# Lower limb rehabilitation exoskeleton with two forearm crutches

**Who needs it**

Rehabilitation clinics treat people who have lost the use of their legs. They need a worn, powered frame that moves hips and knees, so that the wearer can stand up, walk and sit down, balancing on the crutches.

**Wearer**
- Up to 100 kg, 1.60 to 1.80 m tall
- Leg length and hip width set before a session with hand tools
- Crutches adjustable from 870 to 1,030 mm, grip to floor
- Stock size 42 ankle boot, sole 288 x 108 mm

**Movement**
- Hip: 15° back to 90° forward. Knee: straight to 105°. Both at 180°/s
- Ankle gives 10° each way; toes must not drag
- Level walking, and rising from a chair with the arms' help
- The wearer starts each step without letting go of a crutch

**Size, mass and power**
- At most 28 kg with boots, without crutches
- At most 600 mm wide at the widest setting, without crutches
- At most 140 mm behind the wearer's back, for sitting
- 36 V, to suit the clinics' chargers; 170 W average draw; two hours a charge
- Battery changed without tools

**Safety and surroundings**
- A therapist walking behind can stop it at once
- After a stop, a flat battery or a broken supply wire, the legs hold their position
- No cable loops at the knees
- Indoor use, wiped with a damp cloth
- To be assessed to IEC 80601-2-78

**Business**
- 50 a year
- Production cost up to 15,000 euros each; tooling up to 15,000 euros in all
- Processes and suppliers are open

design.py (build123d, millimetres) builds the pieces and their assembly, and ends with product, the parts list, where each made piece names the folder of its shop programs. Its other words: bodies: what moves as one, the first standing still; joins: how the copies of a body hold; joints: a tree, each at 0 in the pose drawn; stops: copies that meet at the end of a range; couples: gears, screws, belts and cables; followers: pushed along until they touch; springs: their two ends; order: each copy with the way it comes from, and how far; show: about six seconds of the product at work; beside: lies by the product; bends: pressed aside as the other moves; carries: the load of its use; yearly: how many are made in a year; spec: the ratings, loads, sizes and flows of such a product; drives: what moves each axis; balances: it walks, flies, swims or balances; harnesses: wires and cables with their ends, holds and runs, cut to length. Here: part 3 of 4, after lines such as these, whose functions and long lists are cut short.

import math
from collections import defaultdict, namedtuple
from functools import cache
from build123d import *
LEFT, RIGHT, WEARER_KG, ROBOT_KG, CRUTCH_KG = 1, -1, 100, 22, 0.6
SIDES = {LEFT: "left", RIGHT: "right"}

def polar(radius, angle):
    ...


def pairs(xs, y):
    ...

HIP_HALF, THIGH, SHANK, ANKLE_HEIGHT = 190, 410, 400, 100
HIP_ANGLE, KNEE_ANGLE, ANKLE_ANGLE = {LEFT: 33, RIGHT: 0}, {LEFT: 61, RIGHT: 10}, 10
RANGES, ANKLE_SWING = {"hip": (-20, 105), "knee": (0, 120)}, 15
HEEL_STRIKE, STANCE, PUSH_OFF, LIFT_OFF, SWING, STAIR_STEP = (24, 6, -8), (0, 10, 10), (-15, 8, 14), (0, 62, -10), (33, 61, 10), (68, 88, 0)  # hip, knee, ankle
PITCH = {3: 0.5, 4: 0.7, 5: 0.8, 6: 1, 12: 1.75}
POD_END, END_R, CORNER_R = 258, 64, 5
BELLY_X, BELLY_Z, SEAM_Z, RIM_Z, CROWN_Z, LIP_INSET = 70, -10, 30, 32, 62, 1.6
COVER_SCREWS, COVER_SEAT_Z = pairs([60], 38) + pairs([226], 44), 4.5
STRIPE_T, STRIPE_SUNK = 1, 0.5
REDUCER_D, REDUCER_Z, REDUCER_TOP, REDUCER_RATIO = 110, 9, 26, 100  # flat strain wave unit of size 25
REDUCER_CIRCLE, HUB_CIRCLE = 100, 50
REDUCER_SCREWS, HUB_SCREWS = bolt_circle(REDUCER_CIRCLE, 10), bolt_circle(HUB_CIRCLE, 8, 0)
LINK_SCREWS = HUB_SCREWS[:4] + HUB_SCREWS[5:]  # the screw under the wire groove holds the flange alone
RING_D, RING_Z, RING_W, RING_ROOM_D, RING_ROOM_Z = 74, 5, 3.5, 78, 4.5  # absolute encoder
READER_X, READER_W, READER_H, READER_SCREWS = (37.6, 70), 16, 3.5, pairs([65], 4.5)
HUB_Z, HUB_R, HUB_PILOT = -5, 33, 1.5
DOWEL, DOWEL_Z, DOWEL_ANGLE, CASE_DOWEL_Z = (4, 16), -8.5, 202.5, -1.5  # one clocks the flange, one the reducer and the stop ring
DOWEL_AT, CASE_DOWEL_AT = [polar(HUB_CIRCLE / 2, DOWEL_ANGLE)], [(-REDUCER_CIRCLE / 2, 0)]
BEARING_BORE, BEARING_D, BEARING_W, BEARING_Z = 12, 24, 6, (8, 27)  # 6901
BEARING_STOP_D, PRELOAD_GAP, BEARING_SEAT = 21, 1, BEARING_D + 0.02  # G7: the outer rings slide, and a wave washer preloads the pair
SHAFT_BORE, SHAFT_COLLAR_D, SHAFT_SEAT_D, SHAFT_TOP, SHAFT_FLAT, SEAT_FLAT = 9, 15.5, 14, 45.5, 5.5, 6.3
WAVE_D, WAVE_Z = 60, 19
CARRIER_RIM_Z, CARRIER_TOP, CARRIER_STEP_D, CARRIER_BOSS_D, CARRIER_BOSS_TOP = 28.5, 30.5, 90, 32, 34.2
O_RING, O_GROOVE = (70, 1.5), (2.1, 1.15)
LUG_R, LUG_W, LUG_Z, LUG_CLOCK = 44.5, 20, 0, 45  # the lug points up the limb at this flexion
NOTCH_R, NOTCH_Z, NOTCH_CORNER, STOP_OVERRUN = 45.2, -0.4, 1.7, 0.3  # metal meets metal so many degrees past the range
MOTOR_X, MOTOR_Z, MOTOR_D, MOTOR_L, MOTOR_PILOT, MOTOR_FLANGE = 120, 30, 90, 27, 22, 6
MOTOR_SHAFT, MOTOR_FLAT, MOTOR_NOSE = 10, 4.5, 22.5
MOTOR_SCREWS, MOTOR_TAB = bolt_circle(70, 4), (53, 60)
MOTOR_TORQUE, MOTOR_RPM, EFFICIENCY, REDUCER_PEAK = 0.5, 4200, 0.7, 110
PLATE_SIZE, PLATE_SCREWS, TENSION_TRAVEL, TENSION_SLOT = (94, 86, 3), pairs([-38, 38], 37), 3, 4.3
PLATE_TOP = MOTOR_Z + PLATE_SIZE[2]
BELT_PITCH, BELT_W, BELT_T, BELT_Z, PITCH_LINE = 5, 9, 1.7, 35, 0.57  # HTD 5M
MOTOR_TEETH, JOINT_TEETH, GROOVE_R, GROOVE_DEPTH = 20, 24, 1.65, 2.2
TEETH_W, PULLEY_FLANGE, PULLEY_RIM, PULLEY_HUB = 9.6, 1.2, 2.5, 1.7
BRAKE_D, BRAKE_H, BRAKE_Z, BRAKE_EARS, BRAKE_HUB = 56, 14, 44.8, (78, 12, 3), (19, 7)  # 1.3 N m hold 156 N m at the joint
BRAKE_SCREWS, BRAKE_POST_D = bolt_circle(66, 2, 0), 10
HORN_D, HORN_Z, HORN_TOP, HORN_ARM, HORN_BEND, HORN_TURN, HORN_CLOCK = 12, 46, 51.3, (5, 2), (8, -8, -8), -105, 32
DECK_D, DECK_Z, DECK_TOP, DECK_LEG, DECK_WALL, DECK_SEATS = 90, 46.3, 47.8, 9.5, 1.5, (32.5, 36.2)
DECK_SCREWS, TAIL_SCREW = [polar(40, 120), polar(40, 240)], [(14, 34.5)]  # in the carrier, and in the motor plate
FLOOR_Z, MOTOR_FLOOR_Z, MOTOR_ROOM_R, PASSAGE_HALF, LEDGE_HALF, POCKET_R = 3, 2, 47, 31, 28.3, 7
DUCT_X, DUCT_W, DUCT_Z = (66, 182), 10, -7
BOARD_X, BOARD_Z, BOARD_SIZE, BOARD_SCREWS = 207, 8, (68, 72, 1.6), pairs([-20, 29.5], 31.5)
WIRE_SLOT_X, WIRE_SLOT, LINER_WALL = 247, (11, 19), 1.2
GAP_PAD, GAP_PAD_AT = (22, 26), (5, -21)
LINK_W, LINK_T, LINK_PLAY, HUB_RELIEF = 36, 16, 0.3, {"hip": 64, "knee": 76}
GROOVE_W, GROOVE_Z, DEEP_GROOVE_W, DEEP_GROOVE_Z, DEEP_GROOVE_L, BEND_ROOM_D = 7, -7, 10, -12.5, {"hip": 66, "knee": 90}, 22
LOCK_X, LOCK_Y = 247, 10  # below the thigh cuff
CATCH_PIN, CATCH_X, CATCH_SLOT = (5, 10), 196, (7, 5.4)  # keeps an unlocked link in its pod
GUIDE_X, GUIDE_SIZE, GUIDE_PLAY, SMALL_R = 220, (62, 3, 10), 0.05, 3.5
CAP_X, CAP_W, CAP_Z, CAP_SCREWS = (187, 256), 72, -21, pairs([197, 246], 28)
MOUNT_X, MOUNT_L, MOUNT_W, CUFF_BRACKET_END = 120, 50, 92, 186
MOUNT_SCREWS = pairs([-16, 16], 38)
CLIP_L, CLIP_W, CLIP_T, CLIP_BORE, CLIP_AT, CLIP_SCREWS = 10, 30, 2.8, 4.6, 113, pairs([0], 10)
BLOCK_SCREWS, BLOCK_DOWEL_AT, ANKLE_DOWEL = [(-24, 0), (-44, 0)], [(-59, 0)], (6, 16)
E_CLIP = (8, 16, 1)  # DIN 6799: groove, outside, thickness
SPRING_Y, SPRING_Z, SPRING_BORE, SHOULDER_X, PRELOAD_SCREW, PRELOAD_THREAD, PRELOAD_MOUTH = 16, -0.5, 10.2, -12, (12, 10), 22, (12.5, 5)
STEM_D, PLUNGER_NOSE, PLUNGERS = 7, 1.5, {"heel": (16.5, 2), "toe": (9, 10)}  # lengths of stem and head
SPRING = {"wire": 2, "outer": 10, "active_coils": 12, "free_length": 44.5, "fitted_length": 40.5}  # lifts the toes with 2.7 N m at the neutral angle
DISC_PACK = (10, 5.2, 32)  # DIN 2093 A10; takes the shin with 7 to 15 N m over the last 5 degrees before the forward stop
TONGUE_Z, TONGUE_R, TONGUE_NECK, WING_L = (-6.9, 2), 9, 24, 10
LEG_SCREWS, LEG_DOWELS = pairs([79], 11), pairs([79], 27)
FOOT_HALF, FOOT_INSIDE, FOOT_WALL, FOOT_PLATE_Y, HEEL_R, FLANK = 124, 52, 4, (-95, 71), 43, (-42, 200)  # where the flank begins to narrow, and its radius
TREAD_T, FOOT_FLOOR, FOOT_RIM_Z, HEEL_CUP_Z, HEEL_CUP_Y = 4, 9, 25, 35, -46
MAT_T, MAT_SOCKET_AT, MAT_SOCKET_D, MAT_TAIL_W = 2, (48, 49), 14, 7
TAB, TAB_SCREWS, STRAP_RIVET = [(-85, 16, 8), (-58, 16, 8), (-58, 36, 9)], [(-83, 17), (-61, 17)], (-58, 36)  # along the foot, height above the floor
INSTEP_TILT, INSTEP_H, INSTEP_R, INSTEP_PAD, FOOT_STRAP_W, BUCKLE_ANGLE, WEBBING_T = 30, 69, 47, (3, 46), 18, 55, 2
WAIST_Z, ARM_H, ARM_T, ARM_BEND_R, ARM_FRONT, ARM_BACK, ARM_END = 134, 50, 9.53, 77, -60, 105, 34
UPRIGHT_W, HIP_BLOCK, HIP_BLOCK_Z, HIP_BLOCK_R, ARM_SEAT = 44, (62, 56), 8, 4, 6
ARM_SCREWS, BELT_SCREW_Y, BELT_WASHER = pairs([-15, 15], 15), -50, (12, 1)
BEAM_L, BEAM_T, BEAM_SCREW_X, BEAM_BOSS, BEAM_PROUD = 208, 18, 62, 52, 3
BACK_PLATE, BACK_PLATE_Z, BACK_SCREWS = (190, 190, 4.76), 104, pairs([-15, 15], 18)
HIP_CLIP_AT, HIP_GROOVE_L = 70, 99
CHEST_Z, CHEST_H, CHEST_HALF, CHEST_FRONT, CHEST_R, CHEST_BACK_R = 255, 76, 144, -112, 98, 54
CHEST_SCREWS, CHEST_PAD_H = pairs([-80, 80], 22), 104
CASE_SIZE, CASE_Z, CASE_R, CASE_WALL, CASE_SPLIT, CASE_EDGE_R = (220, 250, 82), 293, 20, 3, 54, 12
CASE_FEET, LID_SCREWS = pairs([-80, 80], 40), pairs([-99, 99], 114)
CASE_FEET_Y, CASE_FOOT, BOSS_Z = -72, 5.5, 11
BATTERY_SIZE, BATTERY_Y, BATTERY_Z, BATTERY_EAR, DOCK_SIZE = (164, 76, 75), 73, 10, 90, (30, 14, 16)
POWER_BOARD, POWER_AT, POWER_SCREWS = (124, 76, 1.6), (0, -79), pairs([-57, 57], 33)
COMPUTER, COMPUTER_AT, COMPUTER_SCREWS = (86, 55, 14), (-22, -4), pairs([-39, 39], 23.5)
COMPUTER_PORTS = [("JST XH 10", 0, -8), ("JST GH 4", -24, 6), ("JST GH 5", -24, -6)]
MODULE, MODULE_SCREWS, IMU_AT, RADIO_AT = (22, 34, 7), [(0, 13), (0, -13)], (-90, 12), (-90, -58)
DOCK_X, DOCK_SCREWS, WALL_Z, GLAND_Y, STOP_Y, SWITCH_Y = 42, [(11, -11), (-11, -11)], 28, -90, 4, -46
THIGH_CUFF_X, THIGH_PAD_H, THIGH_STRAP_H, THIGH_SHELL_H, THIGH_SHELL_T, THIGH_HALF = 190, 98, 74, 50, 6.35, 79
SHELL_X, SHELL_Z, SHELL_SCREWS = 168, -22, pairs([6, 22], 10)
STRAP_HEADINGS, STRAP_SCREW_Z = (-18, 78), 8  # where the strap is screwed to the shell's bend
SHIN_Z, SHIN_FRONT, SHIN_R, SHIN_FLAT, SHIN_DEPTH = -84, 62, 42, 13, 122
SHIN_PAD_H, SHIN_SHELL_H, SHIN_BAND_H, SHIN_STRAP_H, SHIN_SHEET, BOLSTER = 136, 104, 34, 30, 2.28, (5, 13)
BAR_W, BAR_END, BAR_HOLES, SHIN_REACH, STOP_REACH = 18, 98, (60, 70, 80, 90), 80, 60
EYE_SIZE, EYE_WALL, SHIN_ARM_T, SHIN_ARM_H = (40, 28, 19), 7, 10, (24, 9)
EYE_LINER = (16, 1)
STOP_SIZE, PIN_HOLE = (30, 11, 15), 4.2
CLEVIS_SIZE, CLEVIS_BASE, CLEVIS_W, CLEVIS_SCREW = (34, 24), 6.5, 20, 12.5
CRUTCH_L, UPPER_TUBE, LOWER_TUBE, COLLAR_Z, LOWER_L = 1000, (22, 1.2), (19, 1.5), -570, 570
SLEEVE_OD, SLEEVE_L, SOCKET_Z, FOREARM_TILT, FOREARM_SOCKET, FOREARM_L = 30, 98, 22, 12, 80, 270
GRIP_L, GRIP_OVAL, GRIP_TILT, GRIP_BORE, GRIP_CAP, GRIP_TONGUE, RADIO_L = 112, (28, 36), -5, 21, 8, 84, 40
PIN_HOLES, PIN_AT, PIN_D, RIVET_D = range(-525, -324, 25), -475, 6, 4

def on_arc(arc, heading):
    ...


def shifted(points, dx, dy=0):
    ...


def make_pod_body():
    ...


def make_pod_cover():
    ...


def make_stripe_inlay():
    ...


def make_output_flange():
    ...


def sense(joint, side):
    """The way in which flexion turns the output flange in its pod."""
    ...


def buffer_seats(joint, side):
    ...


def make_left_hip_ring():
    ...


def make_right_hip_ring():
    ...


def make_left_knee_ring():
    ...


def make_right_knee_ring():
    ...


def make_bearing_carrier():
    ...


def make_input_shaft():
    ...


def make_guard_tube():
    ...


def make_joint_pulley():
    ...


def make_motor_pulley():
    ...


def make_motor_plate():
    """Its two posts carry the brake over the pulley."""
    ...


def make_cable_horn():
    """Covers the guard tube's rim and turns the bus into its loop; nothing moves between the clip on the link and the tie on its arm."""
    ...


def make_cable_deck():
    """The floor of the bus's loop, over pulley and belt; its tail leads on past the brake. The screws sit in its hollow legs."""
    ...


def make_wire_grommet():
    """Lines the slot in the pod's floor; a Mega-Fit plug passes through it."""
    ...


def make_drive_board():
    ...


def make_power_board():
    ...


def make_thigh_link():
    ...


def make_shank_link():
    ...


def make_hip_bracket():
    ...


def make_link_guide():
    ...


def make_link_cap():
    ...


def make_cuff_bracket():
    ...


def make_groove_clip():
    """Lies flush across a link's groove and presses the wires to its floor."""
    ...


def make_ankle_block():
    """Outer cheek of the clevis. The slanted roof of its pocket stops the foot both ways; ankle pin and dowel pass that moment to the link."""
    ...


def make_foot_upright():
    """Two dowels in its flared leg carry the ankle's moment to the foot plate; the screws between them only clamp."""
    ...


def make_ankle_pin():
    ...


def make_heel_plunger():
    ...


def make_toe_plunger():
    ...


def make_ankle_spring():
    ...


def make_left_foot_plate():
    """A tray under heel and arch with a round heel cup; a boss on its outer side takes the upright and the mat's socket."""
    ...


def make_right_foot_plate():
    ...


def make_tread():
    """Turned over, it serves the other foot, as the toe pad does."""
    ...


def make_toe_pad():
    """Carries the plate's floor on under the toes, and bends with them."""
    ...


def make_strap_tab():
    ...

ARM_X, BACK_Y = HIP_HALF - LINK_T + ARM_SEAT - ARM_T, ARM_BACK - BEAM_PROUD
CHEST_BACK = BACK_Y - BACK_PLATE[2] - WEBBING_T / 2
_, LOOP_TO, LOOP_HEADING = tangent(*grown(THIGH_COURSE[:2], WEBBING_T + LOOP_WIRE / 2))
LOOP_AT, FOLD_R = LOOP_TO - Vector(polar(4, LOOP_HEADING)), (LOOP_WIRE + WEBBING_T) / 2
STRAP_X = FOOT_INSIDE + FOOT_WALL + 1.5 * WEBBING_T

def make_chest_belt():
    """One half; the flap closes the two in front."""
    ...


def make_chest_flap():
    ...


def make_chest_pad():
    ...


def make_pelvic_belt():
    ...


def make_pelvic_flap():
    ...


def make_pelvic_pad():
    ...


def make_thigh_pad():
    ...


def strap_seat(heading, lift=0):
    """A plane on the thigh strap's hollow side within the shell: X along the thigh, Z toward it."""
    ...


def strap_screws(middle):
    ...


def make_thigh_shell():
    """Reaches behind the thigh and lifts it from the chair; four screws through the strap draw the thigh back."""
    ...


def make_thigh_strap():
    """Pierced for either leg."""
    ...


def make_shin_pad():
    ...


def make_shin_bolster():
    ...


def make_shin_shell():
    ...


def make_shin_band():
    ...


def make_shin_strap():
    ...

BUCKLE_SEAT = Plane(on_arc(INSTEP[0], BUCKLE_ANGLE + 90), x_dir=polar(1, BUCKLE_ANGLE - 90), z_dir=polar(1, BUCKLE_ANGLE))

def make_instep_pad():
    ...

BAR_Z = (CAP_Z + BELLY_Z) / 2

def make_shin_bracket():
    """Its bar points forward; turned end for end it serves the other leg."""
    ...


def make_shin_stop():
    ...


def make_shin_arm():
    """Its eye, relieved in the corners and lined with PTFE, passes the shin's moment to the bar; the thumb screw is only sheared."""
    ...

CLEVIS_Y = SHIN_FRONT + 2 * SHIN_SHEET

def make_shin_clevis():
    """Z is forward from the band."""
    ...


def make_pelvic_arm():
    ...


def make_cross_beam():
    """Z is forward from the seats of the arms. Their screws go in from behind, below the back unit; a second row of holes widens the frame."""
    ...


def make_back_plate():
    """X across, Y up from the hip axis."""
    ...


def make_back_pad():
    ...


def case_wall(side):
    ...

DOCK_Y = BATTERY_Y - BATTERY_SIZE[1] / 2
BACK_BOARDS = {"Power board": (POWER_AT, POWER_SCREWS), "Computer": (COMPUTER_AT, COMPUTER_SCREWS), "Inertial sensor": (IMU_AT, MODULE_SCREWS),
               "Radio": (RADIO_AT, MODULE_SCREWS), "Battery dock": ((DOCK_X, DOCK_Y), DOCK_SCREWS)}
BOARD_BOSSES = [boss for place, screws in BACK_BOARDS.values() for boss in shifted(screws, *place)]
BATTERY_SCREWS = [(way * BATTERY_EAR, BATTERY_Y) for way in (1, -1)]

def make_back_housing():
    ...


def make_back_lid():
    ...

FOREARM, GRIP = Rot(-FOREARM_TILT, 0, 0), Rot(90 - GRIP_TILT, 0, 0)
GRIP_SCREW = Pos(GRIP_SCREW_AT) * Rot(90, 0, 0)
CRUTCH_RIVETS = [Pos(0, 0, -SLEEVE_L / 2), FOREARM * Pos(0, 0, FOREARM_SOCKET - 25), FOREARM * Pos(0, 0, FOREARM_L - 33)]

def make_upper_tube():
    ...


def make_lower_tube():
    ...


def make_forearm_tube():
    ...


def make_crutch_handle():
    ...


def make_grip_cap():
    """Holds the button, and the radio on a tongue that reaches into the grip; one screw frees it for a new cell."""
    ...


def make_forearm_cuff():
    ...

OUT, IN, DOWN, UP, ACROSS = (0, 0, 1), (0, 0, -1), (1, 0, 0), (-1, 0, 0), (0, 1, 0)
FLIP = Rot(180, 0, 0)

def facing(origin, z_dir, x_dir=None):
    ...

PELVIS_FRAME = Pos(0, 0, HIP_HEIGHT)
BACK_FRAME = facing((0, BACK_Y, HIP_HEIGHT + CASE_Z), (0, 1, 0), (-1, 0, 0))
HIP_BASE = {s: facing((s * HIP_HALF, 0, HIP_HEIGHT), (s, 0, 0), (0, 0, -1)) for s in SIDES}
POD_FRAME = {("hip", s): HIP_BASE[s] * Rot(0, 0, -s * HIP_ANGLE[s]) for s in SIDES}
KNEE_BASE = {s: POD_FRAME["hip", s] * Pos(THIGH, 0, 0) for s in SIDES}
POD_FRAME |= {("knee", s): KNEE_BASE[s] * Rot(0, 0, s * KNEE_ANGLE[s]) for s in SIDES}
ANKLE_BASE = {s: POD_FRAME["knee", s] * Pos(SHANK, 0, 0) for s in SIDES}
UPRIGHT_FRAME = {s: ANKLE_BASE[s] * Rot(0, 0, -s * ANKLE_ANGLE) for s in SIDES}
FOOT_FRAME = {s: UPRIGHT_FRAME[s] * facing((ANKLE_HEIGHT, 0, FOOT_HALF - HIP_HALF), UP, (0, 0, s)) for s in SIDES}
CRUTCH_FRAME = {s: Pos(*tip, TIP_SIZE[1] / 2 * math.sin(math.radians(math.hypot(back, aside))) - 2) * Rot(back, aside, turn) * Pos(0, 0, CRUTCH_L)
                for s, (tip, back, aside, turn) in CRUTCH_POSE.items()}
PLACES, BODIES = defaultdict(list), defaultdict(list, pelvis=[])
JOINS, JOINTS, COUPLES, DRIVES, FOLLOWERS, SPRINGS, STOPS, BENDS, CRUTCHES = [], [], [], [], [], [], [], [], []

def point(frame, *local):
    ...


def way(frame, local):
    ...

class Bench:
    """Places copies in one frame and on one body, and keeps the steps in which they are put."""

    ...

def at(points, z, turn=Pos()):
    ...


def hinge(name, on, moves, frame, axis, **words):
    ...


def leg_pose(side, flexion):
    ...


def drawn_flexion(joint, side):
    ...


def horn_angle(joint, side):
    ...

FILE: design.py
def build_pod(joint, side):
    """One drive module. Its output flange belongs to the link above, all else swings with the link below."""
    name, hip, angle = f"{SIDES[side]} {joint}", joint == "hip", drawn_flexion(joint, side)
    above, below = ("pelvis", f"{SIDES[side]} thigh") if hip else (f"{SIDES[side]} thigh", f"{SIDES[side]} shank")
    clock = Rot(0, 0, 180 + sense(joint, side) * (angle - LUG_CLOCK))
    shaft_body, rotor_body, belt_middle = f"{name} input", f"{name} rotor", BELT_Z + BELT_W / 2
    pod = Bench(POD_FRAME[joint, side], below)
    body = pod.put("Pod body")
    pod.put("Wire grommet", OUT, [Pos(WIRE_SLOT_X, 0, 0)], join=(body, "glue"))
    pod.put("Encoder head", OUT)
    pod.put("Encoder screw", OUT, at(READER_SCREWS, RING_ROOM_Z + READER_H))

    # Both bearings are pressed on by their inner rings, while the shaft's other end can be backed up
    reducer, spindle = pod.aside(), pod.aside()
    case, output, wave = reducer.place("Reducer case") + reducer.place("Reducer output", [clock], above) + reducer.place("Wave generator", body=shaft_body)
    reducer.step([case, output, wave])
    reducer.put("Dowel", IN, at(CASE_DOWEL_AT, CASE_DOWEL_Z), join=(case, "press"))
    reducer.put("Magnet ring", IN, body=above, join=(output, "glue"))
    reducer.put("O-ring", OUT, [Pos(0, 0, REDUCER_TOP - O_GROOVE[1] / 2)])
    shaft = spindle.put("Input shaft", body=shaft_body)

    def bearing(bench, z, seat, end):
        rings = bench.place("Bearing inner ring", [Pos(0, 0, z)], shaft_body) + bench.place("Bearing outer ring", [Pos(0, 0, z)], seat)
        bench.step(rings, end)
        JOINS.append([rings[0], shaft, "press"])

    bearing(spindle, BEARING_Z[0], above, IN)
    reducer.take(f"{name} shaft", spindle, IN)
    bearing(reducer, BEARING_Z[1], below, OUT)
    pod.take(f"{name} reducer", reducer, OUT)

    flange, stop = Bench(pod.frame * clock, above), pod.aside()
    disc = flange.put("Output flange")
    flange.put("Dowel", OUT, at(DOWEL_AT, DOWEL_Z), join=(disc, "press"))
    guard = flange.put("Guard tube", OUT, join=(disc, "glue"))
    flange.put("Wave washer", OUT, [Pos(0, 0, BEARING_Z[0] - PRELOAD_GAP)], 60)
    pod.take(f"{name} flange", flange, IN, 70)
    pod.put("Frame screw", IN, [clock * Pos(*polar(HUB_CIRCLE / 2, sense(joint, side) * LUG_CLOCK), HUB_Z) * FLIP], body=above)
    notched = stop.put(f"{name.capitalize()} ring")
    stop.put("Lip seal", IN, join=(notched, "press"))
    BENDS.extend([buffer, disc] for buffer in stop.put("Stop buffer", OUT, at(buffer_seats(joint, side), NOTCH_Z), join=(notched, "press")))
    pod.take(f"{name} stop", stop, IN)
    pod.put("Bearing carrier", OUT)
    pod.put("Reducer screw", OUT, at(REDUCER_SCREWS, CARRIER_RIM_Z))
    wheel = pod.put("Joint pulley", OUT, [Pos(0, 0, belt_middle + TEETH_W / 2) * FLIP], body=shaft_body)
    pod.put("Pulley screw", UP, [facing((-SHAFT_FLAT - 8, 0, belt_middle), UP)], 20, shaft_body)

    motor = pod.aside(Pos(MOTOR_X, 0, 0))
    spin = Bench(motor.frame * Rot(0, 0, 90), rotor_body, motor.steps)  # the set screw looks out between the brake's posts
    stator, rotor = motor.place("Motor stator", [Pos(0, 0, MOTOR_Z)]) + spin.place("Motor rotor", [Pos(0, 0, MOTOR_Z)])
    motor.step([stator, rotor])
    motor.put("Motor plate", OUT, [Pos(0, 0, MOTOR_Z)])
    motor.put("Button screw M4x8", OUT, at(MOTOR_SCREWS, PLATE_TOP))
    pinion = spin.put("Motor pulley", OUT, [Pos(0, 0, belt_middle - TEETH_W / 2)])
    spin.put("Pulley screw", UP, [facing((-MOTOR_FLAT - 8, 0, belt_middle), UP)], 20)
    pod.take(f"{name} motor", motor, OUT)
    belt = pod.put("Toothed belt", in_place="wound")
    pod.put("Plate screw", OUT, at(shifted(PLATE_SCREWS, MOTOR_X), PLATE_TOP))
    pod.step(motor.place("Brake body", [Pos(0, 0, BRAKE_Z)]) + spin.place("Brake hub", [Pos(0, 0, BRAKE_Z)]), OUT)
    pod.put("Button screw M4x10", OUT, at(shifted(BRAKE_SCREWS, MOTOR_X), BRAKE_Z + BRAKE_EARS[2]))
    pod.put("Thermal pad", OUT, at(shifted([GAP_PAD_AT], BOARD_X), 0), join=(body, "glue"))
    pod.put("Drive board", OUT, [Pos(BOARD_X, 0, BOARD_Z)])
    pod.put("Board screw", OUT, at(shifted(BOARD_SCREWS, BOARD_X), BOARD_Z + BOARD_SIZE[2]))
    pod.put("Cable deck", OUT)
    pod.put("Board screw", OUT, at(DECK_SCREWS, DECK_SEATS[0]) + at(shifted(TAIL_SCREW, MOTOR_X), DECK_SEATS[1]))
    pod.put("Cable horn", OUT, [Rot(0, 0, horn_angle(joint, side))], body=above, join=(guard, "glue"))

    axis, ratio = [-1 if hip else 1, 0, 0], REDUCER_RATIO * JOINT_TEETH / MOTOR_TEETH
    hinge(name, above, below, pod.frame, axis, range=[end - angle for end in RANGES[joint]])
    hinge(shaft_body, below, shaft_body, pod.frame * Pos(0, 0, WAVE_Z), axis)
    hinge(rotor_body, below, rotor_body, motor.frame * Pos(0, 0, WAVE_Z), axis)
    COUPLES.append({"follows": shaft_body, "drive": name, "ratio": REDUCER_RATIO, "between": [wave, case], "unit": True})
    COUPLES.append({"follows": rotor_body, "drive": shaft_body, "between": [pinion, wheel], "belt": belt})
    DRIVES.append({"joint": name, "by": [stator, rotor], "rated": MOTOR_TORQUE * ratio * EFFICIENCY, "peak": REDUCER_PEAK, "speed": 6 * MOTOR_RPM / ratio, "brake": True})
    return pod


def build_frame(bench):
    forward = facing((0, 0, 0), (0, -1, 0), (1, 0, 0))
    bench.put("Cross beam", places=[Pos(0, ARM_BACK + ARM_T, WAIST_Z) * forward])
    for side in SIDES:
        bench.put("Pelvic arm", (0, -1, 0), [Pos(0, 0, WAIST_Z) * Rot(0, 90 - 90 * side, 0)])
        bench.put("Frame screw", ACROSS, [facing((side * BEAM_SCREW_X + x, ARM_BACK + ARM_T + BEAM_T - ARM_SEAT, WAIST_Z + z), ACROSS) for x, z in ARM_SCREWS])
        hip = Bench(HIP_BASE[side], "pelvis", bench.steps)
        hip.put("Hip bracket", OUT)
        hip.put("Frame screw", IN, at(shifted(ARM_SCREWS, -WAIST_Z), ARM_X - HIP_HALF, FLIP))
    plate = Bench(PELVIS_FRAME * Pos(0, BACK_Y, 0) * forward, "pelvis", bench.steps)
    plate.put("Back plate", OUT)
    plate.put("Button screw M6x12", OUT, at(shifted(BACK_SCREWS, 0, WAIST_Z), BACK_PLATE[2]))
    return plate


def build_back_unit(bench):
    housing = bench.put("Back housing", OUT)
    bench.put("Insert", OUT, at(LID_SCREWS, CASE_SPLIT), join=(housing, "press"))  # melted in
    bench.put("Button screw M4x10", OUT, at(shifted(CASE_FEET, 0, CASE_FEET_Y), CASE_FOOT), 70)
    for side in (-1, 1):
        wall = Bench(bench.frame * Location(case_wall(side)), "pelvis", bench.steps)
        wall.put("Cable gland", OUT, [Pos(GLAND_Y, 0, 0)])
        wall.put("Gland nut", IN, [Pos(GLAND_Y, 0, -CASE_WALL - 8)], 12)
    wall.put("Stop button", OUT, [Pos(STOP_Y, 0, 0)])
    wall.put("Stop button nut", IN, [Pos(STOP_Y, 0, -CASE_WALL)], 35)
    wall.put("Power switch", OUT, [Pos(SWITCH_Y, 0, 0)], join=(housing, "snap"))
    for piece, (place, _) in BACK_BOARDS.items():
        bench.put(piece, OUT, at([place], BOSS_Z), 60)
    bench.put("Tapping screw", OUT, at(BOARD_BOSSES, BOSS_Z + POWER_BOARD[2]), 60)


def close_back_unit(bench):
    lid = bench.aside()
    lid.put("Back lid")
    lid.put("Insert", OUT, at(BATTERY_SCREWS, CASE_SIZE[2]), join=("Back lid-1", "press"))  # melted in
    bench.take("back lid", lid, OUT)
    bench.put("Lid screw", OUT, at(LID_SCREWS, CASE_SPLIT + 8))
    bench.put("Battery", OUT, travel=90)
    bench.put("Battery thumb screw", OUT, at(BATTERY_SCREWS, BATTERY_Z + BATTERY_SIZE[2]))


def build_foot(side):
    foot, handed = Bench(FOOT_FRAME[side], f"{SIDES[side]} foot"), SIDES[side].capitalize()
    upright = Bench(UPRIGHT_FRAME[side], foot.body, foot.steps)
    layer = lambda low, high: [Pos(0, 0, low) if side == LEFT else Pos(0, 0, high) * Rot(0, 180, 0)]
    plate = foot.put(f"{handed} foot plate")
    upright.put("Ankle dowel", OUT, at(LEG_DOWELS, TONGUE_Z[1] - ANKLE_DOWEL[1]), join=(plate, "press"))
    tongue = upright.put("Foot upright", OUT)
    upright.put("Upright screw", OUT, at(LEG_SCREWS, TONGUE_Z[1]))
    upright.put("Ankle bush", OUT, [Pos(0, 0, TONGUE_Z[1])], 10, join=(tongue, "press"))
    upright.put("Ankle bush", IN, [Pos(0, 0, TONGUE_Z[0]) * FLIP], 10, join=(tongue, "press"))
    tread = foot.put("Tread", IN, layer(0, TREAD_T), join=(plate, "glue"))
    foot.put("Toe pad", OUT, layer(TREAD_T, FOOT_FLOOR), join=(tread, "glue"))
    foot.put(f"{handed} sensor mat", OUT, travel=120, join=(plate, "glue"))
    for out in (1, -1):
        wall = out * (FOOT_INSIDE + FOOT_WALL + WEBBING_T / 2)
        foot.put("Strap tab", (out, 0, 0), [Location(Plane.YZ.offset(wall - WEBBING_T / 2))], 20)
        foot.put("Strap screw", (out, 0, 0), [facing((wall + out * WEBBING_T / 2, y, z), (out, 0, 0)) for y, z in TAB_SCREWS], 20)
    return foot, tongue


def fit_boot(foot, side):
    """The boot only stands in the heel cup, under the strap."""
    foot.put(f"{SIDES[side].capitalize()} boot", (0, -1, 0), travel=300)
    straps = Bench(foot.frame * Pos(0, *STRAP_RIVET) * Rot(INSTEP_TILT, 0, 0) * facing((0, 0, 0), (0, -side, 0), (side, 0, 0)), foot.body, foot.steps)
    pad = straps.put("Instep pad", in_place="wound")
    anchor = straps.put("Buckle strap", in_place="wound", join=(pad, "glue"))
    ladder = straps.put("Ladder strap", in_place="wound")
    straps.put("Ratchet buckle", tuple(BUCKLE_SEAT.z_dir), [Location(BUCKLE_SEAT)], 15, join=(ladder, "clamp"))
    for out, strap in (DOWN, anchor), (UP, ladder):
        straps.put("Strap rivet", out, [facing((out[0] * (STRAP_X + WEBBING_T / 2), 0, 0), out)], 15, join=(strap, "stake"))


def build_ankle(side, steps):
    name = SIDES[side]
    ankle, (foot, upright) = Bench(ANKLE_BASE[side], f"{name} shank", steps), build_foot(side)
    housing = ankle.aside()
    block = housing.put("Ankle block")
    for end, ahead, spring, fitted in ("toe", 1, "Disc springs", DISC_PACK[2]), ("heel", -1, "Ankle spring", SPRING["fitted_length"]):
        lift = (ahead * SPRING_Y + STEM_D / 2 - PLUNGER_NOSE) * math.tan(math.radians(ANKLE_ANGLE))
        bore = Bench(ankle.frame * facing((-lift, -side * ahead * SPRING_Y, SPRING_Z), UP), ankle.body, housing.steps)
        slider, crown, drop = f"{name} {end} plunger", sum(PLUNGERS[end]), lift + PLUNGERS[end][0] + SHOULDER_X
        pusher = bore.put(f"{end.capitalize()} plunger", OUT, travel=80, body=slider)
        coil = bore.put(spring, OUT, [Pos(0, 0, crown)], 60)
        bore.put("Preload screw", OUT, [Pos(0, 0, crown + fitted + PRELOAD_SCREW[1])], 20)
        JOINTS.append({"name": slider, "type": "slide", "on": ankle.body, "moves": slider, "at": point(bore.frame, 0, 0, crown), "axis": way(bore.frame, OUT), "range": [-drop, 5 - lift]})
        FOLLOWERS.append({"joint": slider, "between": [pusher, upright], "toward": -1})
        SPRINGS.append({"copy": coil, "from": [slider, point(bore.frame, 0, 0, crown)], "to": [ankle.body, point(bore.frame, 0, 0, crown + fitted)]})
    ankle.put("Ankle dowel", OUT, at(BLOCK_DOWEL_AT, -LINK_T), join=(f"Shank link-{len(PLACES['Shank link'])}", "press"))
    ankle.take(f"{name} ankle block", housing, OUT)
    ankle.put("Block screw", IN, at(BLOCK_SCREWS, -LINK_T, FLIP))
    ankle.take(f"{name} foot plate", foot, DOWN)
    pin = ankle.put("Ankle pin", OUT)
    ankle.put("E-clip", DOWN, [Pos(0, 0, -LINK_T - E_CLIP[2] - 0.05) * Rot(0, 0, 180)], 16, join=(pin, "snap"))
    limits = [end - ANKLE_ANGLE for end in (-ANKLE_SWING, ANKLE_SWING)]
    hinge(f"{name} ankle", ankle.body, foot.body, ankle.frame, [-1, 0, 0], range=limits, after=leg_pose(side, STAIR_STEP[:2]))
    STOPS.extend({"joint": f"{name} ankle", "at": end, "between": [upright, block]} for end in limits)
    fit_boot(Bench(foot.frame, foot.body, steps), side)

def build_leg(side, steps):
    for joint, base, above, link, length in ("hip", HIP_BASE, "pelvis", "Thigh link", THIGH), ("knee", KNEE_BASE, f"{SIDES[side]} thigh", "Shank link", SHANK):
        hub, pod = Bench(base[side], above, steps), build_pod(joint, side)
        hub.take(f"{SIDES[side]} {joint} pod", pod, OUT)
        hub.put("Hub screw", IN, at(LINK_SCREWS, -LINK_T, FLIP))
        limb = Bench(pod.frame, pod.body, steps)
        limb.put("Link guide", IN, at(pairs([GUIDE_X], (LINK_W + GUIDE_SIZE[1]) / 2 + GUIDE_PLAY), BELLY_Z / 2))
        limb.put(link, IN, [Pos(length, 0, 0)])
        cap = limb.aside()
        bridge = cap.put("Link cap")
        cap.put("Catch pin", OUT, [Pos(CATCH_X, 0, CAP_Z)], join=(bridge, "press"))
        limb.take(f"{SIDES[side]} {joint} cap", cap, IN)
        limb.put("Cap screw", IN, at(CAP_SCREWS, CAP_Z, FLIP))
        limb.put("Lock screw", IN, at(pairs([LOCK_X], LOCK_Y), CAP_Z, FLIP))
    build_ankle(side, steps)
    for base, above, body in (HIP_BASE, HIP_CLIP_AT, "pelvis"), (KNEE_BASE, CLIP_AT, f"{SIDES[side]} thigh"), (ANKLE_BASE, CLIP_AT, f"{SIDES[side]} shank"):
        link = Bench(base[side] * Pos(-above, 0, 0), body, steps)
        link.put("Groove clip", OUT)
        link.put("Clip screw", OUT, at(CLIP_SCREWS, 0))


def close_pod(joint, side, steps):
    cover = Bench(POD_FRAME[joint, side], f"{SIDES[side]} {'thigh' if joint == 'hip' else 'shank'}")
    shell = cover.put("Pod cover")
    cover.put("Insert", IN, at(COVER_SCREWS, RIM_Z, FLIP), join=(shell, "press"))  # melted in
    cover.put("Stripe inlay", OUT, [Pos(0, 0, CROWN_Z - STRIPE_SUNK)], join=(shell, "glue"))
    limb = Bench(cover.frame, cover.body, steps)
    limb.take(f"{SIDES[side]} {joint} cover", cover, OUT)
    limb.put("Cover screw", IN, at(COVER_SCREWS, COVER_SEAT_Z, FLIP), 130)
    return limb


def fit_thigh_cuff(limb, side):
    limb.put("Cuff bracket", IN)
    limb.put("Cap screw", IN, at(shifted(MOUNT_SCREWS, MOUNT_X), SHELL_Z, FLIP))
    cuff = limb.aside(facing((THIGH_CUFF_X, 0, SHELL_Z - THIGH_SHELL_T - WEBBING_T - THIGH_HALF), (side, 0, 0), OUT))
    cuff.steps = limb.steps
    middle = side * (SHELL_X - THIGH_CUFF_X)
    cuff.put("Thigh shell", (0, -1, 0), [Pos(0, 0, middle)], 100)
    limb.put("Shell screw", IN, at([(SHELL_X + x, -side * y) for y, x in SHELL_SCREWS], SHELL_Z - THIGH_SHELL_T, FLIP))
    strap = cuff.put("Thigh strap", in_place="wound")
    for piece, lift in ("Belt washer", 0), ("Button screw M4x8", BELT_WASHER[1]):
        for heading in STRAP_HEADINGS:
            Bench(cuff.frame * Location(strap_seat(heading, lift)), cuff.body, cuff.steps).put(piece, OUT, at(strap_screws(middle), 0))
    cuff.put("Thigh tape", in_place="wound", join=(strap, "sew"))
    cuff.put("Strap loop", None, [facing(LOOP_AT, polar(1, LOOP_HEADING - 90), polar(1, LOOP_HEADING))], in_place="threaded", join=(strap, "linked"))
    cuff.put("Thigh pad", in_place="wound", join=(strap, "glue"))


def fit_shin_cuff(limb, side):
    mount = Bench(limb.frame * Pos(MOUNT_X, 0, 0), limb.body, limb.steps)
    mount.put("Shin bracket", IN, [Rot(0, 0, 90 - 90 * side)])
    mount.put("Cap screw", IN, at(MOUNT_SCREWS, CAP_Z, FLIP))
    ahead = (0, -side, 0)
    mount.put("Shin stop", ahead, [Pos(0, -side * STOP_REACH, 0)], 50)
    mount.put("Stop thumb screw", UP, [facing((-STOP_SIZE[0] / 2, -side * STOP_REACH, BAR_Z), UP)], 32)
    gate = mount.aside()
    cuff = Bench(gate.frame * facing((0, 0, SHIN_Z), (side, 0, 0), OUT), limb.body, gate.steps)
    shell = cuff.put("Shin shell")
    cuff.put("Shin band", (0, 1, 0))
    gate.put("Shin clevis", ahead, [facing((0, -side * CLEVIS_Y, SHIN_Z), ahead, DOWN)])
    cuff.put("Button screw M4x10", (0, -1, 0), [facing((x, SHIN_FRONT, z), (0, -1, 0)) for x, z in pairs([0], CLEVIS_SCREW)])
    arm = gate.put("Shin arm", ahead, [Pos(0, -side * SHIN_REACH, 0)])
    lined = (BELLY_Z - CAP_Z + EYE_LINER[1]) / 2 + 0.1
    gate.put("Eye liner", ahead, [Pos(0, -side * SHIN_REACH, BAR_Z + face * lined) for face in (1, -1)], join=(arm, "glue"))
    gate.put("Clevis pin", UP, [facing((-CLEVIS_W / 2, -side * SHIN_REACH, SHIN_Z), UP)])
    pad = cuff.put("Shin pad", (0, -1, 0), travel=70, join=(shell, "glue"))
    cuff.put("Shin bolster", (0, 1, 0), [Pos(0, 0, side * (BOLSTER[1] - SHIN_PAD_H) / 2)], 60, join=(pad, "glue"))
    for up in (1, -1):
        level = [Pos(0, 0, up * ((SHIN_BAND_H + SHIN_STRAP_H) / 2 + 0.5))]
        strap = cuff.put("Shin strap", None, level, in_place="wound", join=(pad, "glue"))
        cuff.put("Shin tape", None, level, in_place="wound", join=(strap, "sew"))
    mount.take(f"{SIDES[side]} shin cuff", gate, ahead, 170)
    mount.put("Arm thumb screw", UP, [facing((-EYE_SIZE[0] / 2, -side * SHIN_REACH, BAR_Z), UP)], 45)


def build_crutch(side, bench):
    crutch = Bench(CRUTCH_FRAME[side], "pelvis")
    before = len(BODIES["pelvis"])
    forearm, cap = Bench(crutch.frame * FOREARM, "pelvis", crutch.steps), crutch.aside(GRIP * Pos(0, 0, GRIP_L))
    handle = crutch.put("Crutch handle")
    upper = crutch.put("Upper tube", IN, travel=80, join=(handle, "glue"))
    stem = forearm.put("Forearm tube", OUT, travel=70, join=(handle, "glue"))
    forearm.put("Forearm cuff", OUT, travel=60, join=(stem, "glue"))
    rivets = crutch.put("Rivet", DOWN, [place * facing((SLEEVE_OD / 2, 0, 0), DOWN) for place in CRUTCH_RIVETS])
    JOINS.extend([rivet, other, "stake"] for rivet, other in zip(rivets, (upper, stem, stem)))
    crutch.put("Crutch collar", IN, [Pos(0, 0, COLLAR_Z)], join=(upper, "glue"))
    leg = crutch.aside()
    lower = leg.put("Lower tube")
    JOINS.append([leg.put("Spring pin", OUT, [Pos(0, 0, PIN_AT)], 110, join=(lower, "snap")), upper, "snap"])
    leg.put("Crutch tip", IN, [Pos(0, 0, -CRUTCH_L)], join=(lower, "press"))
    crutch.take(f"{SIDES[side]} crutch leg", leg, IN, 180)
    end = cap.put("Grip cap")
    cap.put("Grip button nut", None, [Pos(0, 0, GRIP_CAP - 3)], join=(end, "glue"), path=[way(cap.frame, move) for move in ((0, 0, -15), (0, 25, 0))])
    cap.put("Grip button", OUT, [Pos(0, 0, GRIP_CAP)])
    cap.put("Crutch radio", (0, 1, 0), join=(end, "glue"))
    Bench(cap.frame, "pelvis", crutch.steps).take(f"{SIDES[side]} grip cap", cap, OUT, 100)
    Bench(cap.frame, "pelvis", crutch.steps).put("Tapping screw", (0, -1, 0), [GRIP_SCREW], 20)
    bench.take(f"{SIDES[side]} crutch", crutch, (side, 0, 0), 100)
    CRUTCHES.extend(BODIES["pelvis"][before:])


def fit_belts(bench, plate):
    plate.put("Back pad", OUT, [Pos(0, 0, BACK_PLATE[2])], join=("Back plate-1", "glue"))
    halves = [Pos(0, 0, CHEST_Z) * Rot(0, turn, 0) for turn in (0, 180)]
    belts = bench.put("Chest belt", (0, -1, 0), halves)
    fixings = ("Belt washer", WEBBING_T), ("Button screw M4x8", WEBBING_T + BELT_WASHER[1])
    for piece, seat in fixings:
        plate.put(piece, OUT, at(shifted(CHEST_SCREWS, 0, CHEST_Z), BACK_PLATE[2] + seat))
    tapes = bench.put("Chest tape", (0, -1, 0), halves)
    flap = bench.put("Chest flap", (0, -1, 0), [Pos(0, 0, CHEST_Z)])
    JOINS.extend([tape, layer, "sew"] for tape, half in zip(tapes, belts) for layer in (half, flap))
    bench.put("Chest pad", (-1, 1, 0), [Pos(0, 0, CHEST_Z - 9)], 20, join=(belts[1], "glue"))
    belt = bench.put("Pelvic belt", (0, -1, 0), [Pos(0, 0, WAIST_Z)])
    tape = bench.put("Pelvic tape", (0, -1, 0), [Pos(0, 0, WAIST_Z)], join=(belt, "sew"))
    bench.put("Pelvic flap", (0, -1, 0), [Pos(0, 0, WAIST_Z)], join=(tape, "sew"))
    for side in SIDES:
        for piece, seat in fixings:
            bench.put(piece, (-side, 0, 0), [facing((side * (ARM_X - seat), y, WAIST_Z + z), (-side, 0, 0)) for y, z in pairs([BELT_SCREW_Y], ARM_SCREWS[0][1])])
    bench.put("Pelvic pad", (0, 1, 0), [Pos(0, 0, WAIST_Z + 6)], join=(belt, "glue"))


def build_all():
    bench = Bench(PELVIS_FRAME, "pelvis")
    plate, back = build_frame(bench), Bench(BACK_FRAME, "pelvis", bench.steps)
    build_back_unit(back)
    for side in SIDES:
        build_leg(side, bench.steps)
    limbs = {(joint, side): close_pod(joint, side, bench.steps) for side in SIDES for joint in ("hip", "knee")}
    close_back_unit(back)
    for side in SIDES:
        fit_thigh_cuff(limbs["hip", side], side)
        fit_shin_cuff(limbs["knee", side], side)
    fit_belts(bench, plate)
    for side in SIDES:
        build_crutch(side, bench)
    return bench.steps


ORDER = build_all()


# ================================================================ Wiring
# Rails
#   PACK    36 V 25 A   battery, through its dock and the main fuse
#   ON      36 V 2 A    behind the power switch: 5 V 0.5 A for the computer, whose 3.3 V feed inertial sensor and radio
#   ARMED   36 V 2 A    behind the stop button: 12 V for the coils of both relays and for the RUN line
#   BUS     36 V 25 A   behind the main relay, charged first through the second relay and 22 ohms, clamped at 45 V; a 15 A fuse and AWG14 for each leg.
#                       A joint that lifts with 110 N m at 60 degrees a second takes 7.5 A from it, and the drives limit themselves to that
#   12 V and 3.3 V, 0.5 A each, on every drive board: gate drivers; controller and sensors
# The frame is kept apart from both poles of the battery, so that one chafed wire shorts nothing.
# Each motor (7 A, 19 A at the peak) hangs on its pod's drive board: phases on J5, Hall sensors and encoder on J6, brake on J9 (pulsed to 0.7 A to lift it, and 0.2 A to keep it off).
# A brake is off only while its board has the bus, RUN is high and its controller pulses it; RUN is high only while the main relay's coil is fed.
# So the stop button, a reset of the computer, a blown fuse, a broken wire or a flat battery lock the joints where they are.
# The joint's absolute encoder is on J7, the sensor mat on J8 of the knee. Bus, CAN and RUN go from the power board through
# the hollow hip shaft to J1 and J3 of the hip's board, and from its J2 and J4 through the knee shaft to the knee's.

CAN_NETS, PHASE_NETS, SOLE_NETS = ["CAN_H", "CAN_L"], ["PHASE_U", "PHASE_V", "PHASE_W"], ["+3V3", "GND", "HEEL", "TOE"]
MOTOR_SENSOR_NETS = ["+3V3", "GND", "HALL_1", "HALL_2", "HALL_3", "TRACK_A", "TRACK_B", "INDEX"]
JOINT_ENCODER_NETS = ["+3V3", "GND", "MOSI", "MISO", "CLOCK", "SELECT"]
LINK_NETS, BRAKE_NETS = [*CAN_NETS, "RUN"], ["+36V", "BRAKE"]
COMPUTER_NETS = ["+5V", "GND", *CAN_NETS, "ENABLE", "BEEP", "CHARGE", "PACK_SENSE", "BUS_SENSE", "ARMED_SENSE"]
COLOURS = ["red", "black", "yellow", "green", "blue", "white", "orange", "brown", "violet", "grey"]
DECK_TIES, LOOP_L, BUNDLE_R, DUCT_TAPES, MOTOR_LEADS, BRAKE_LEAD = [(46, 28.5), (116, 33.5)], 168, 2.3, (86, 152), (170.4, 25), 25
HARNESSES = []


def socket(board, reference, **words):
    return {"board": board, "ref": reference, **words}


def terminal(copy, by, frame, place, out, row, **words):
    return {"on": copy, "by": by, "at": point(frame, *place), "out": way(frame, out), "row": way(frame, row), **words}


def hold(frame, place, along, **words):
    return {"at": point(frame, *place), "along": way(frame, along), **words}


def via(frame, *places):
    return [point(frame, *place) for place in places]


def lead(name, after, start, finish, run, nets, size, amps=0.1, pins=None, **words):
    """A harness of one run, wired pin to pin."""
    wires = [[net, f"a.{k + 1}", f"b.{pins[k] if pins else k + 1}", f"{size} {COLOURS[k]}", amps] for k, net in enumerate(nets)]
    HARNESSES.append({"name": name, "after": after, "ends": {"a": start, "b": finish}, "runs": [["a", *run, "b"]], "wires": wires, **words})


def pod_number(joint, side):
    return 1 + (joint == "knee") + 2 * (side == RIGHT)


def wire_pod(joint, side):
    name, pod, n = f"{SIDES[side]} {joint}", POD_FRAME[joint, side], pod_number(joint, side)
    board, stator, after, (x, y) = f"Drive board-{n}", f"Motor stator-{n}", f"Cable horn-{n}", MOTOR_LEADS
    head, duct_y, duct_z = f"Encoder head-{n}", PASSAGE_HALF - DUCT_W / 2, DUCT_Z + 1.3
    lead(f"{name} motor", after, terminal(stator, "lead", pod, (x, -y, MOTOR_Z), OUT, ACROSS, pitch=3), socket(board, "J5"),
         [41, point(pod, 176, -18, 49)], PHASE_NETS, "AWG16 silicone", 7)
    lead(f"{name} motor sensors", after, terminal(stator, "lead", pod, (x, y, MOTOR_Z), OUT, ACROSS, pitch=1), socket(board, "J6"),
         [50, point(pod, 178, 21, 42)], MOTOR_SENSOR_NETS, "AWG28 PTFE")
    brake = pod * Pos(MOTOR_X, 0, BRAKE_Z) * Rot(0, 0, BRAKE_LEAD)
    lead(f"{name} brake", after, terminal(f"Brake body-{n}", "lead", brake, (BRAKE_D / 2, 0, 2), DOWN, ACROSS, pitch=1.2), socket(board, "J9"),
         [58, point(pod, 165, 13, 41)], BRAKE_NETS, "AWG26 PTFE", 0.2)
    lead(f"{name} encoder", head, terminal(head, "lead", pod, (59, 0, RING_ROOM_Z + READER_H), OUT, ACROSS, pitch=1), socket(board, "J7", after=after),
         [60, *via(pod, (60, 10, 16), (67, duct_y, 10), (73, duct_y, 0)), "tape1", 67, "tape2", 72, *via(pod, (167, duct_y, 10), (178, 30, 22), (192, 31.5, 26))],
         JOINT_ENCODER_NETS, "AWG28 PTFE", holds={f"tape{k}": hold(pod, (x, duct_y, duct_z), DOWN, by="tape", on=f"Pod body-{n}") for k, x in enumerate(DUCT_TAPES, 1)})


def bus_harness(joint, side, clip, source, supply_net, holds, runs, through, amps):
    """A pod's pigtail. It is threaded through the hollow shaft on the bench; its crimped contacts pass shaft and gland, and then click into their housings."""
    pod, base, n = POD_FRAME[joint, side], (HIP_BASE if joint == "hip" else KNEE_BASE)[side], pod_number(joint, side)
    horn, arm, deck, floor = pod * Rot(0, 0, horn_angle(joint, side)), HORN_TOP + BUNDLE_R, DECK_TOP + BUNDLE_R, DEEP_GROOVE_Z + 3
    ends = {end: plug | {"after": clip} for end, plug in zip(("supply", "can"), source)}
    ends |= {end: socket(f"Drive board-{n}", ref, fitted_in_place=True, keyed="in and out are wired alike") for end, ref in (("drive", "J1"), ("node", "J3"))}
    holds = {name: words | {"after": clip} for name, words in holds.items()}
    holds["horn"] = hold(horn, on_arc(HORN_BEND, HORN_TURN) + Vector(0, 0, arm), polar(1, HORN_TURN), tie=f"Cable horn-{n}")
    holds |= {f"tie{k}": hold(pod, (*place, deck), DOWN, tie=f"Cable deck-{n}") for k, place in enumerate(DECK_TIES, 1)}
    wrap = 270 + horn_angle(joint, side) - HORN_CLOCK
    loop = [(*polar((LOOP_L - DECK_TIES[0][0]) / math.radians(wrap), 90 + wrap * share), deck + 2 * share) for share in (0.75, 0.6, 0.45, 0.3, 0.15, 0)]
    shaft = via(base, (6 - DEEP_GROOVE_L[joint], 0, GROOVE_Z + 2), (20 - DEEP_GROOVE_L[joint], 0, floor), (0, 0, floor), (0, 0, arm + 1))
    signals = zip(LINK_NETS, COLOURS[2:])
    HARNESSES.append({
        "name": f"{SIDES[side]} {joint} bus", "after": f"Cable horn-{n}", "ends": ends, "holds": holds,
        "runs": [*runs, {"via": ["clip", through, *shaft, point(horn, HORN_D, 0, arm + 2), "horn"], "cover": "white sleeve", "dressed": True},
                 {"via": ["horn", LOOP_L, *via(pod, *loop), "tie1", 71, "tie2"], "cover": "twisted"},
                 ["tie2", 113, *via(pod, (150, 32, 51), (200, 9, 52)), "drive"], ["tie2", 118, *via(pod, (150, 32, 51), (197, 17, 44)), "node"]],
        "wires": [[supply_net, "supply.2", "drive.2", "AWG14 PTFE flex red", amps], ["GND", "supply.1", "drive.1", "AWG14 PTFE flex black", amps],
                  *[[net, f"can.{pin}", f"node.{pin}", f"AWG26 PTFE flex {colour}", 0.05] for pin, (net, colour) in enumerate(signals, 1)]]})


def wire_leg(side):
    k, hip, knee, groove = 1 + (side == RIGHT), POD_FRAME["hip", side], POD_FRAME["knee", side], GROOVE_Z + CLIP_BORE / 2
    wall = -side * CASE_SIZE[0] / 2
    bus_harness("hip", side, f"Groove clip-{3 * k - 2}", [socket("Power board-1", f"J{first + k}", keyed="by side", fitted_in_place=True) for first in (3, 5)],
                f"{SIDES[side].upper()}>+36V",
                {"gland": hold(BACK_FRAME, (wall - side * 7, GLAND_Y, WALL_Z), (-side, 0, 0), by=f"Cable gland-{k}"),
                 "clip": hold(HIP_BASE[side], (-HIP_CLIP_AT, 0, groove), DOWN, by=f"Groove clip-{3 * k - 2}")},
                [["supply", 85, point(BACK_FRAME, -side * 62, GLAND_Y - 2, 46), "gland"], ["can", 85, point(BACK_FRAME, -side * 60, GLAND_Y + 7, 34), "gland"],
                 {"via": ["gland", 245, *via(PELVIS_FRAME, (side * 186, 92, 192), (side * 205, 44, 138), (side * 195, 5, 92)), "clip"], "cover": "white sleeve"}], 153, 11)
    hip_board, knee_board = (f"Drive board-{pod_number(joint, side)}" for joint in ("hip", "knee"))
    slot = [(230, -31, 45), (244, -31, 38), (248, -14, 32), (WIRE_SLOT_X, 0, 20), (WIRE_SLOT_X - 1, 0, 5), (POD_END + 2, 0, groove)]  # with slack for a longer leg
    bus_harness("knee", side, f"Groove clip-{3 * k - 1}", [socket(hip_board, ref, keyed="in and out are wired alike") for ref in ("J2", "J4")], "+36V",
                {"fork": hold(hip, (228, -14, 50), (0, -1, 0)), "clip": hold(KNEE_BASE[side], (-CLIP_AT, 0, groove), DOWN, by=f"Groove clip-{3 * k - 1}")},
                [["supply", 22, "fork"], ["can", 55, point(hip, 222, 8, 44), "fork"],
                 {"via": ["fork", 153, *via(hip, *slot), "clip"], "cover": "white sleeve"}], 196, 7)
    ankle, foot, heel = ANKLE_BASE[side], FOOT_FRAME[side], (side * MAT_SOCKET_AT[0], MAT_SOCKET_AT[1])
    HARNESSES.append({
        "name": f"{SIDES[side]} sole", "after": f"Groove clip-{3 * k}",
        "ends": {"knee": socket(knee_board, "J8"), "sole": terminal(f"{SIDES[side].capitalize()} sensor mat-1", "M8 4", foot, (*heel, HEEL_CUP_Z), OUT, DOWN)},
        "holds": {"clip": hold(ankle, (-CLIP_AT, 0, groove), DOWN, by=f"Groove clip-{3 * k}")},
        "runs": [{"via": ["knee", 175, *via(knee, (235, 4, 38), *slot), "clip"], "cover": "white sleeve"},
                 {"via": ["clip", 195, *via(ankle, (-84, side * 14, -4), (-62, side * 46, -6), (-15, side * 62, -10)), "sole"], "cover": "conduit 3"}],
        "wires": [[net, f"knee.{pin}", f"sole.{pin}", f"AWG26 PTFE flex {COLOURS[pin - 1]}", 0.02] for pin, net in enumerate(SOLE_NETS, 1)]})


def wire_back_unit():
    back, after, wall, board = BACK_FRAME, "Tapping screw-1", CASE_SIZE[0] / 2, "Power board-1"
    ports = [terminal("Computer-1", plug, back, (COMPUTER_AT[0] + x, COMPUTER_AT[1] + y, BOSS_Z + COMPUTER[2]), OUT, DOWN) for plug, x, y in COMPUTER_PORTS]
    lead("battery", after, terminal("Battery dock-1", "lead", back, (DOCK_X, DOCK_Y - DOCK_SIZE[1] / 2, BOSS_Z + 10), (0, -1, 0), DOWN, pitch=6), socket(board, "J1"),
         [120, *via(back, (DOCK_X, -5, 38), (DOCK_X, -38, 62))], ["PACK", "GND"], "AWG12 silicone", 22, pins=(2, 1))
    lead("power switch", after, terminal("Power switch-1", "spade 4.8", back, (wall - 12, SWITCH_Y, WALL_Z), UP, ACROSS, pitch=7), socket(board, "J2"),
         [50, point(back, 66, -56, 36)], ["STANDBY", "ON"], "AWG22", 0.5)
    lead("stop button", after, terminal("Stop button-1", "ferrule", back, (wall - 30, STOP_Y, WALL_Z), UP, ACROSS, pitch=8), socket(board, "J3"),
         [85, *via(back, (58, -12, 32), (56, -44, 38))], ["ON", "ARMED"], "AWG22", 0.4, pins=(1, 3))
    lead("computer", after, ports[0], socket(board, "J8"), [65, point(back, COMPUTER_AT[0], -31, 44)], COMPUTER_NETS, "AWG24", 0.4)
    for piece, (x, y), port, nets in ("Inertial sensor", IMU_AT, ports[1], ["SDA", "SCL"]), ("Radio", RADIO_AT, ports[2], ["TX>RX", "RX>TX", "WAKE"]):
        lead(piece.lower(), after, terminal(f"{piece}-1", port["by"], back, (x, y, BOSS_Z + MODULE[2]), OUT, DOWN, keyed="pin to pin, either way round"), port,
             [90, point(back, -68, y / 2 - 2, 48)], ["+3V3", "GND", *nets], "AWG28")


def wire_crutch(side):
    k, cap = 1 + (side == RIGHT), CRUTCH_FRAME[side] * GRIP * Pos(0, 0, GRIP_L)
    lead(f"{SIDES[side]} grip button", f"Crutch radio-{k}", terminal(f"Crutch radio-{k}", "lead", cap, (0, 0, RADIO_L - GRIP_TONGUE), OUT, DOWN, pitch=2),
         terminal(f"Grip button-{k}", "solder", cap, (0, 0, GRIP_CAP - 16), IN, DOWN, pitch=4), [38], ["KEY", "GND"], "AWG28", 0.01)


wire_back_unit()
for leg in SIDES:
    wire_pod("hip", leg)
    wire_pod("knee", leg)
    wire_leg(leg)
    wire_crutch(leg)

# ================================================================ Product

ALUMINIUM, STRONG_ALUMINIUM, SHEET_ALUMINIUM, STAINLESS = "aluminium 6061-T6", "aluminium 7075-T6", "aluminium 5052-H32", "stainless steel 304"
WHITE, GREY, CLOTH, HIDE = "white paint", "#a9aba6 plastic", "black fabric", "#17171a plastic"
REDUCER = "flat strain wave reducer size 25, 100:1, with crossed roller bearing"
MOTOR = "flat brushless motor 90 mm, 36 V 220 W, with Hall sensors and encoder"
BRAKE = "spring-applied holding brake 56 x 14, 1.3 N m, 24 V to lift and 7 V 1.4 W to stay off"
BUCKLE = "ratchet buckle clip on its anchor strap, 18 mm"
STOP_BUTTON = "emergency stop button 22 mm, normally closed, 60 V 1 A"


def made(folder, material, finish="aluminium"):
    return {"folder": folder, "material": material, "finish": finish}


def unit(name, finish, grams, **words):
    return {"bought": name, "finish": finish, "grams": grams, **words}


def thread(male, size, pitch, z0, z1, place=(0, 0)):
    return {"male": male, "d": size, "pitch": pitch, "from": [*place, z0], "to": [*place, z1]}


def tapped(points, size, z0, z1):
    return [thread(False, size, PITCH[size], z0, z1, place) for place in points]


def thumb_screw(length):
    return unit(f"thumb screw M4x{length} with knob", "black plastic", 2 + length / 10, material=STAINLESS, threads=[thread(True, 4, PITCH[4], 0, -length)])


def hook_and_loop(width, grams):
    return unit(f"sew-on hook and loop tape {width} wide, a mated pair", CLOTH, grams, material="fabric")


def stride(left, right, seconds):
    return {"move": leg_pose(LEFT, left) | leg_pose(RIGHT, right), "seconds": seconds}


def rated_loads():
    """Full torque as the cuffs and the chest belt take it, the wearer on the front of one foot plate, and half of wearer and robot on a crutch."""
    moment, thigh, shank, grip = 1000 * REDUCER_PEAK, POD_FRAME["hip", RIGHT], POD_FRAME["knee", RIGHT], CRUTCH_FRAME[RIGHT] * GRIP
    return [{"on": "Thigh shell-2", "newtons": moment / THIGH_CUFF_X, "way": way(thigh, (0, RIGHT, 0)), "at": point(thigh, SHELL_X, RIGHT * THIGH_HALF, SHELL_Z - THIGH_HALF)},
            {"on": "Shin clevis-2", "newtons": moment * (THIGH + SHANK) / THIGH / (SHANK - MOUNT_X), "way": way(shank, (0, -RIGHT, 0))},
            {"on": "Back plate-1", "newtons": 2 * moment / CHEST_Z, "way": [0, -1, 0], "at": point(PELVIS_FRAME, 0, CHEST_BACK, CHEST_Z)},
            {"joint": "right ankle", "newton_metres": -9.81 * WEARER_KG * FOOT_PLATE_Y[0] / 1000},
            {"on": "Crutch handle-2", "newtons": 9.81 * (WEARER_KG + ROBOT_KG) / 2, "way": way(CRUTCH_FRAME[RIGHT], IN), "at": point(grip, 0, GRIP_OVAL[1] / 2, 65)}]


if __name__ == "__main__":
    assembly = Compound(children=[
        *[place * make_pod_body() for place in PLACES["Pod body"]],  # Pod body
        *[place * make_pod_cover() for place in PLACES["Pod cover"]],  # Pod cover
        *[place * make_stripe_inlay() for place in PLACES["Stripe inlay"]],  # Stripe inlay
        *[place * make_output_flange() for place in PLACES["Output flange"]],  # Output flange
        *[place * make_left_hip_ring() for place in PLACES["Left hip ring"]],  # Left hip ring
        *[place * make_right_hip_ring() for place in PLACES["Right hip ring"]],  # Right hip ring
        *[place * make_left_knee_ring() for place in PLACES["Left knee ring"]],  # Left knee ring
        *[place * make_right_knee_ring() for place in PLACES["Right knee ring"]],  # Right knee ring
        *[place * make_bearing_carrier() for place in PLACES["Bearing carrier"]],  # Bearing carrier
        *[place * make_input_shaft() for place in PLACES["Input shaft"]],  # Input shaft
        *[place * make_guard_tube() for place in PLACES["Guard tube"]],  # Guard tube
        *[place * make_joint_pulley() for place in PLACES["Joint pulley"]],  # Joint pulley
        *[place * make_motor_pulley() for place in PLACES["Motor pulley"]],  # Motor pulley
        *[place * make_motor_plate() for place in PLACES["Motor plate"]],  # Motor plate
        *[place * make_cable_horn() for place in PLACES["Cable horn"]],  # Cable horn
        *[place * make_cable_deck() for place in PLACES["Cable deck"]],  # Cable deck
        *[place * make_wire_grommet() for place in PLACES["Wire grommet"]],  # Wire grommet
        *[place * make_drive_board() for place in PLACES["Drive board"]],  # Drive board
        *[place * make_power_board() for place in PLACES["Power board"]],  # Power board
        *[place * make_thigh_link() for place in PLACES["Thigh link"]],  # Thigh link
        *[place * make_shank_link() for place in PLACES["Shank link"]],  # Shank link
        *[place * make_hip_bracket() for place in PLACES["Hip bracket"]],  # Hip bracket
        *[place * make_link_guide() for place in PLACES["Link guide"]],  # Link guide
        *[place * make_link_cap() for place in PLACES["Link cap"]],  # Link cap
        *[place * make_cuff_bracket() for place in PLACES["Cuff bracket"]],  # Cuff bracket
        *[place * make_groove_clip() for place in PLACES["Groove clip"]],  # Groove clip
        *[place * make_ankle_block() for place in PLACES["Ankle block"]],  # Ankle block
        *[place * make_foot_upright() for place in PLACES["Foot upright"]],  # Foot upright
        *[place * make_ankle_pin() for place in PLACES["Ankle pin"]],  # Ankle pin
        *[place * make_heel_plunger() for place in PLACES["Heel plunger"]],  # Heel plunger
        *[place * make_toe_plunger() for place in PLACES["Toe plunger"]],  # Toe plunger
        *[place * make_ankle_spring() for place in PLACES["Ankle spring"]],  # Ankle spring
        *[place * make_left_foot_plate() for place in PLACES["Left foot plate"]],  # Left foot plate
        *[place * make_right_foot_plate() for place in PLACES["Right foot plate"]],  # Right foot plate
        *[place * make_tread() for place in PLACES["Tread"]],  # Tread
        *[place * make_toe_pad() for place in PLACES["Toe pad"]],  # Toe pad
        *[place * make_strap_tab() for place in PLACES["Strap tab"]],  # Strap tab
        *[place * make_instep_pad() for place in PLACES["Instep pad"]],  # Instep pad
        *[place * make_chest_belt() for place in PLACES["Chest belt"]],  # Chest belt
        *[place * make_chest_flap() for place in PLACES["Chest flap"]],  # Chest flap
        *[place * make_chest_pad() for place in PLACES["Chest pad"]],  # Chest pad
        *[place * make_pelvic_belt() for place in PLACES["Pelvic belt"]],  # Pelvic belt
        *[place * make_pelvic_flap() for place in PLACES["Pelvic flap"]],  # Pelvic flap
        *[place * make_pelvic_pad() for place in PLACES["Pelvic pad"]],  # Pelvic pad
        *[place * make_thigh_pad() for place in PLACES["Thigh pad"]],  # Thigh pad
        *[place * make_thigh_shell() for place in PLACES["Thigh shell"]],  # Thigh shell
        *[place * make_thigh_strap() for place in PLACES["Thigh strap"]],  # Thigh strap
        *[place * make_shin_pad() for place in PLACES["Shin pad"]],  # Shin pad
        *[place * make_shin_bolster() for place in PLACES["Shin bolster"]],  # Shin bolster
        *[place * make_shin_shell() for place in PLACES["Shin shell"]],  # Shin shell
        *[place * make_shin_band() for place in PLACES["Shin band"]],  # Shin band
        *[place * make_shin_strap() for place in PLACES["Shin strap"]],  # Shin strap
        *[place * make_shin_bracket() for place in PLACES["Shin bracket"]],  # Shin bracket
        *[place * make_shin_stop() for place in PLACES["Shin stop"]],  # Shin stop
        *[place * make_shin_arm() for place in PLACES["Shin arm"]],  # Shin arm
        *[place * make_shin_clevis() for place in PLACES["Shin clevis"]],  # Shin clevis
        *[place * make_pelvic_arm() for place in PLACES["Pelvic arm"]],  # Pelvic arm
        *[place * make_cross_beam() for place in PLACES["Cross beam"]],  # Cross beam
        *[place * make_back_plate() for place in PLACES["Back plate"]],  # Back plate
        *[place * make_back_pad() for place in PLACES["Back pad"]],  # Back pad
        *[place * make_back_housing() for place in PLACES["Back housing"]],  # Back housing
        *[place * make_back_lid() for place in PLACES["Back lid"]],  # Back lid
        *[place * make_upper_tube() for place in PLACES["Upper tube"]],  # Upper tube
        *[place * make_lower_tube() for place in PLACES["Lower tube"]],  # Lower tube
        *[place * make_forearm_tube() for place in PLACES["Forearm tube"]],  # Forearm tube
        *[place * make_crutch_handle() for place in PLACES["Crutch handle"]],  # Crutch handle
        *[place * make_grip_cap() for place in PLACES["Grip cap"]],  # Grip cap
        *[place * make_forearm_cuff() for place in PLACES["Forearm cuff"]],  # Forearm cuff
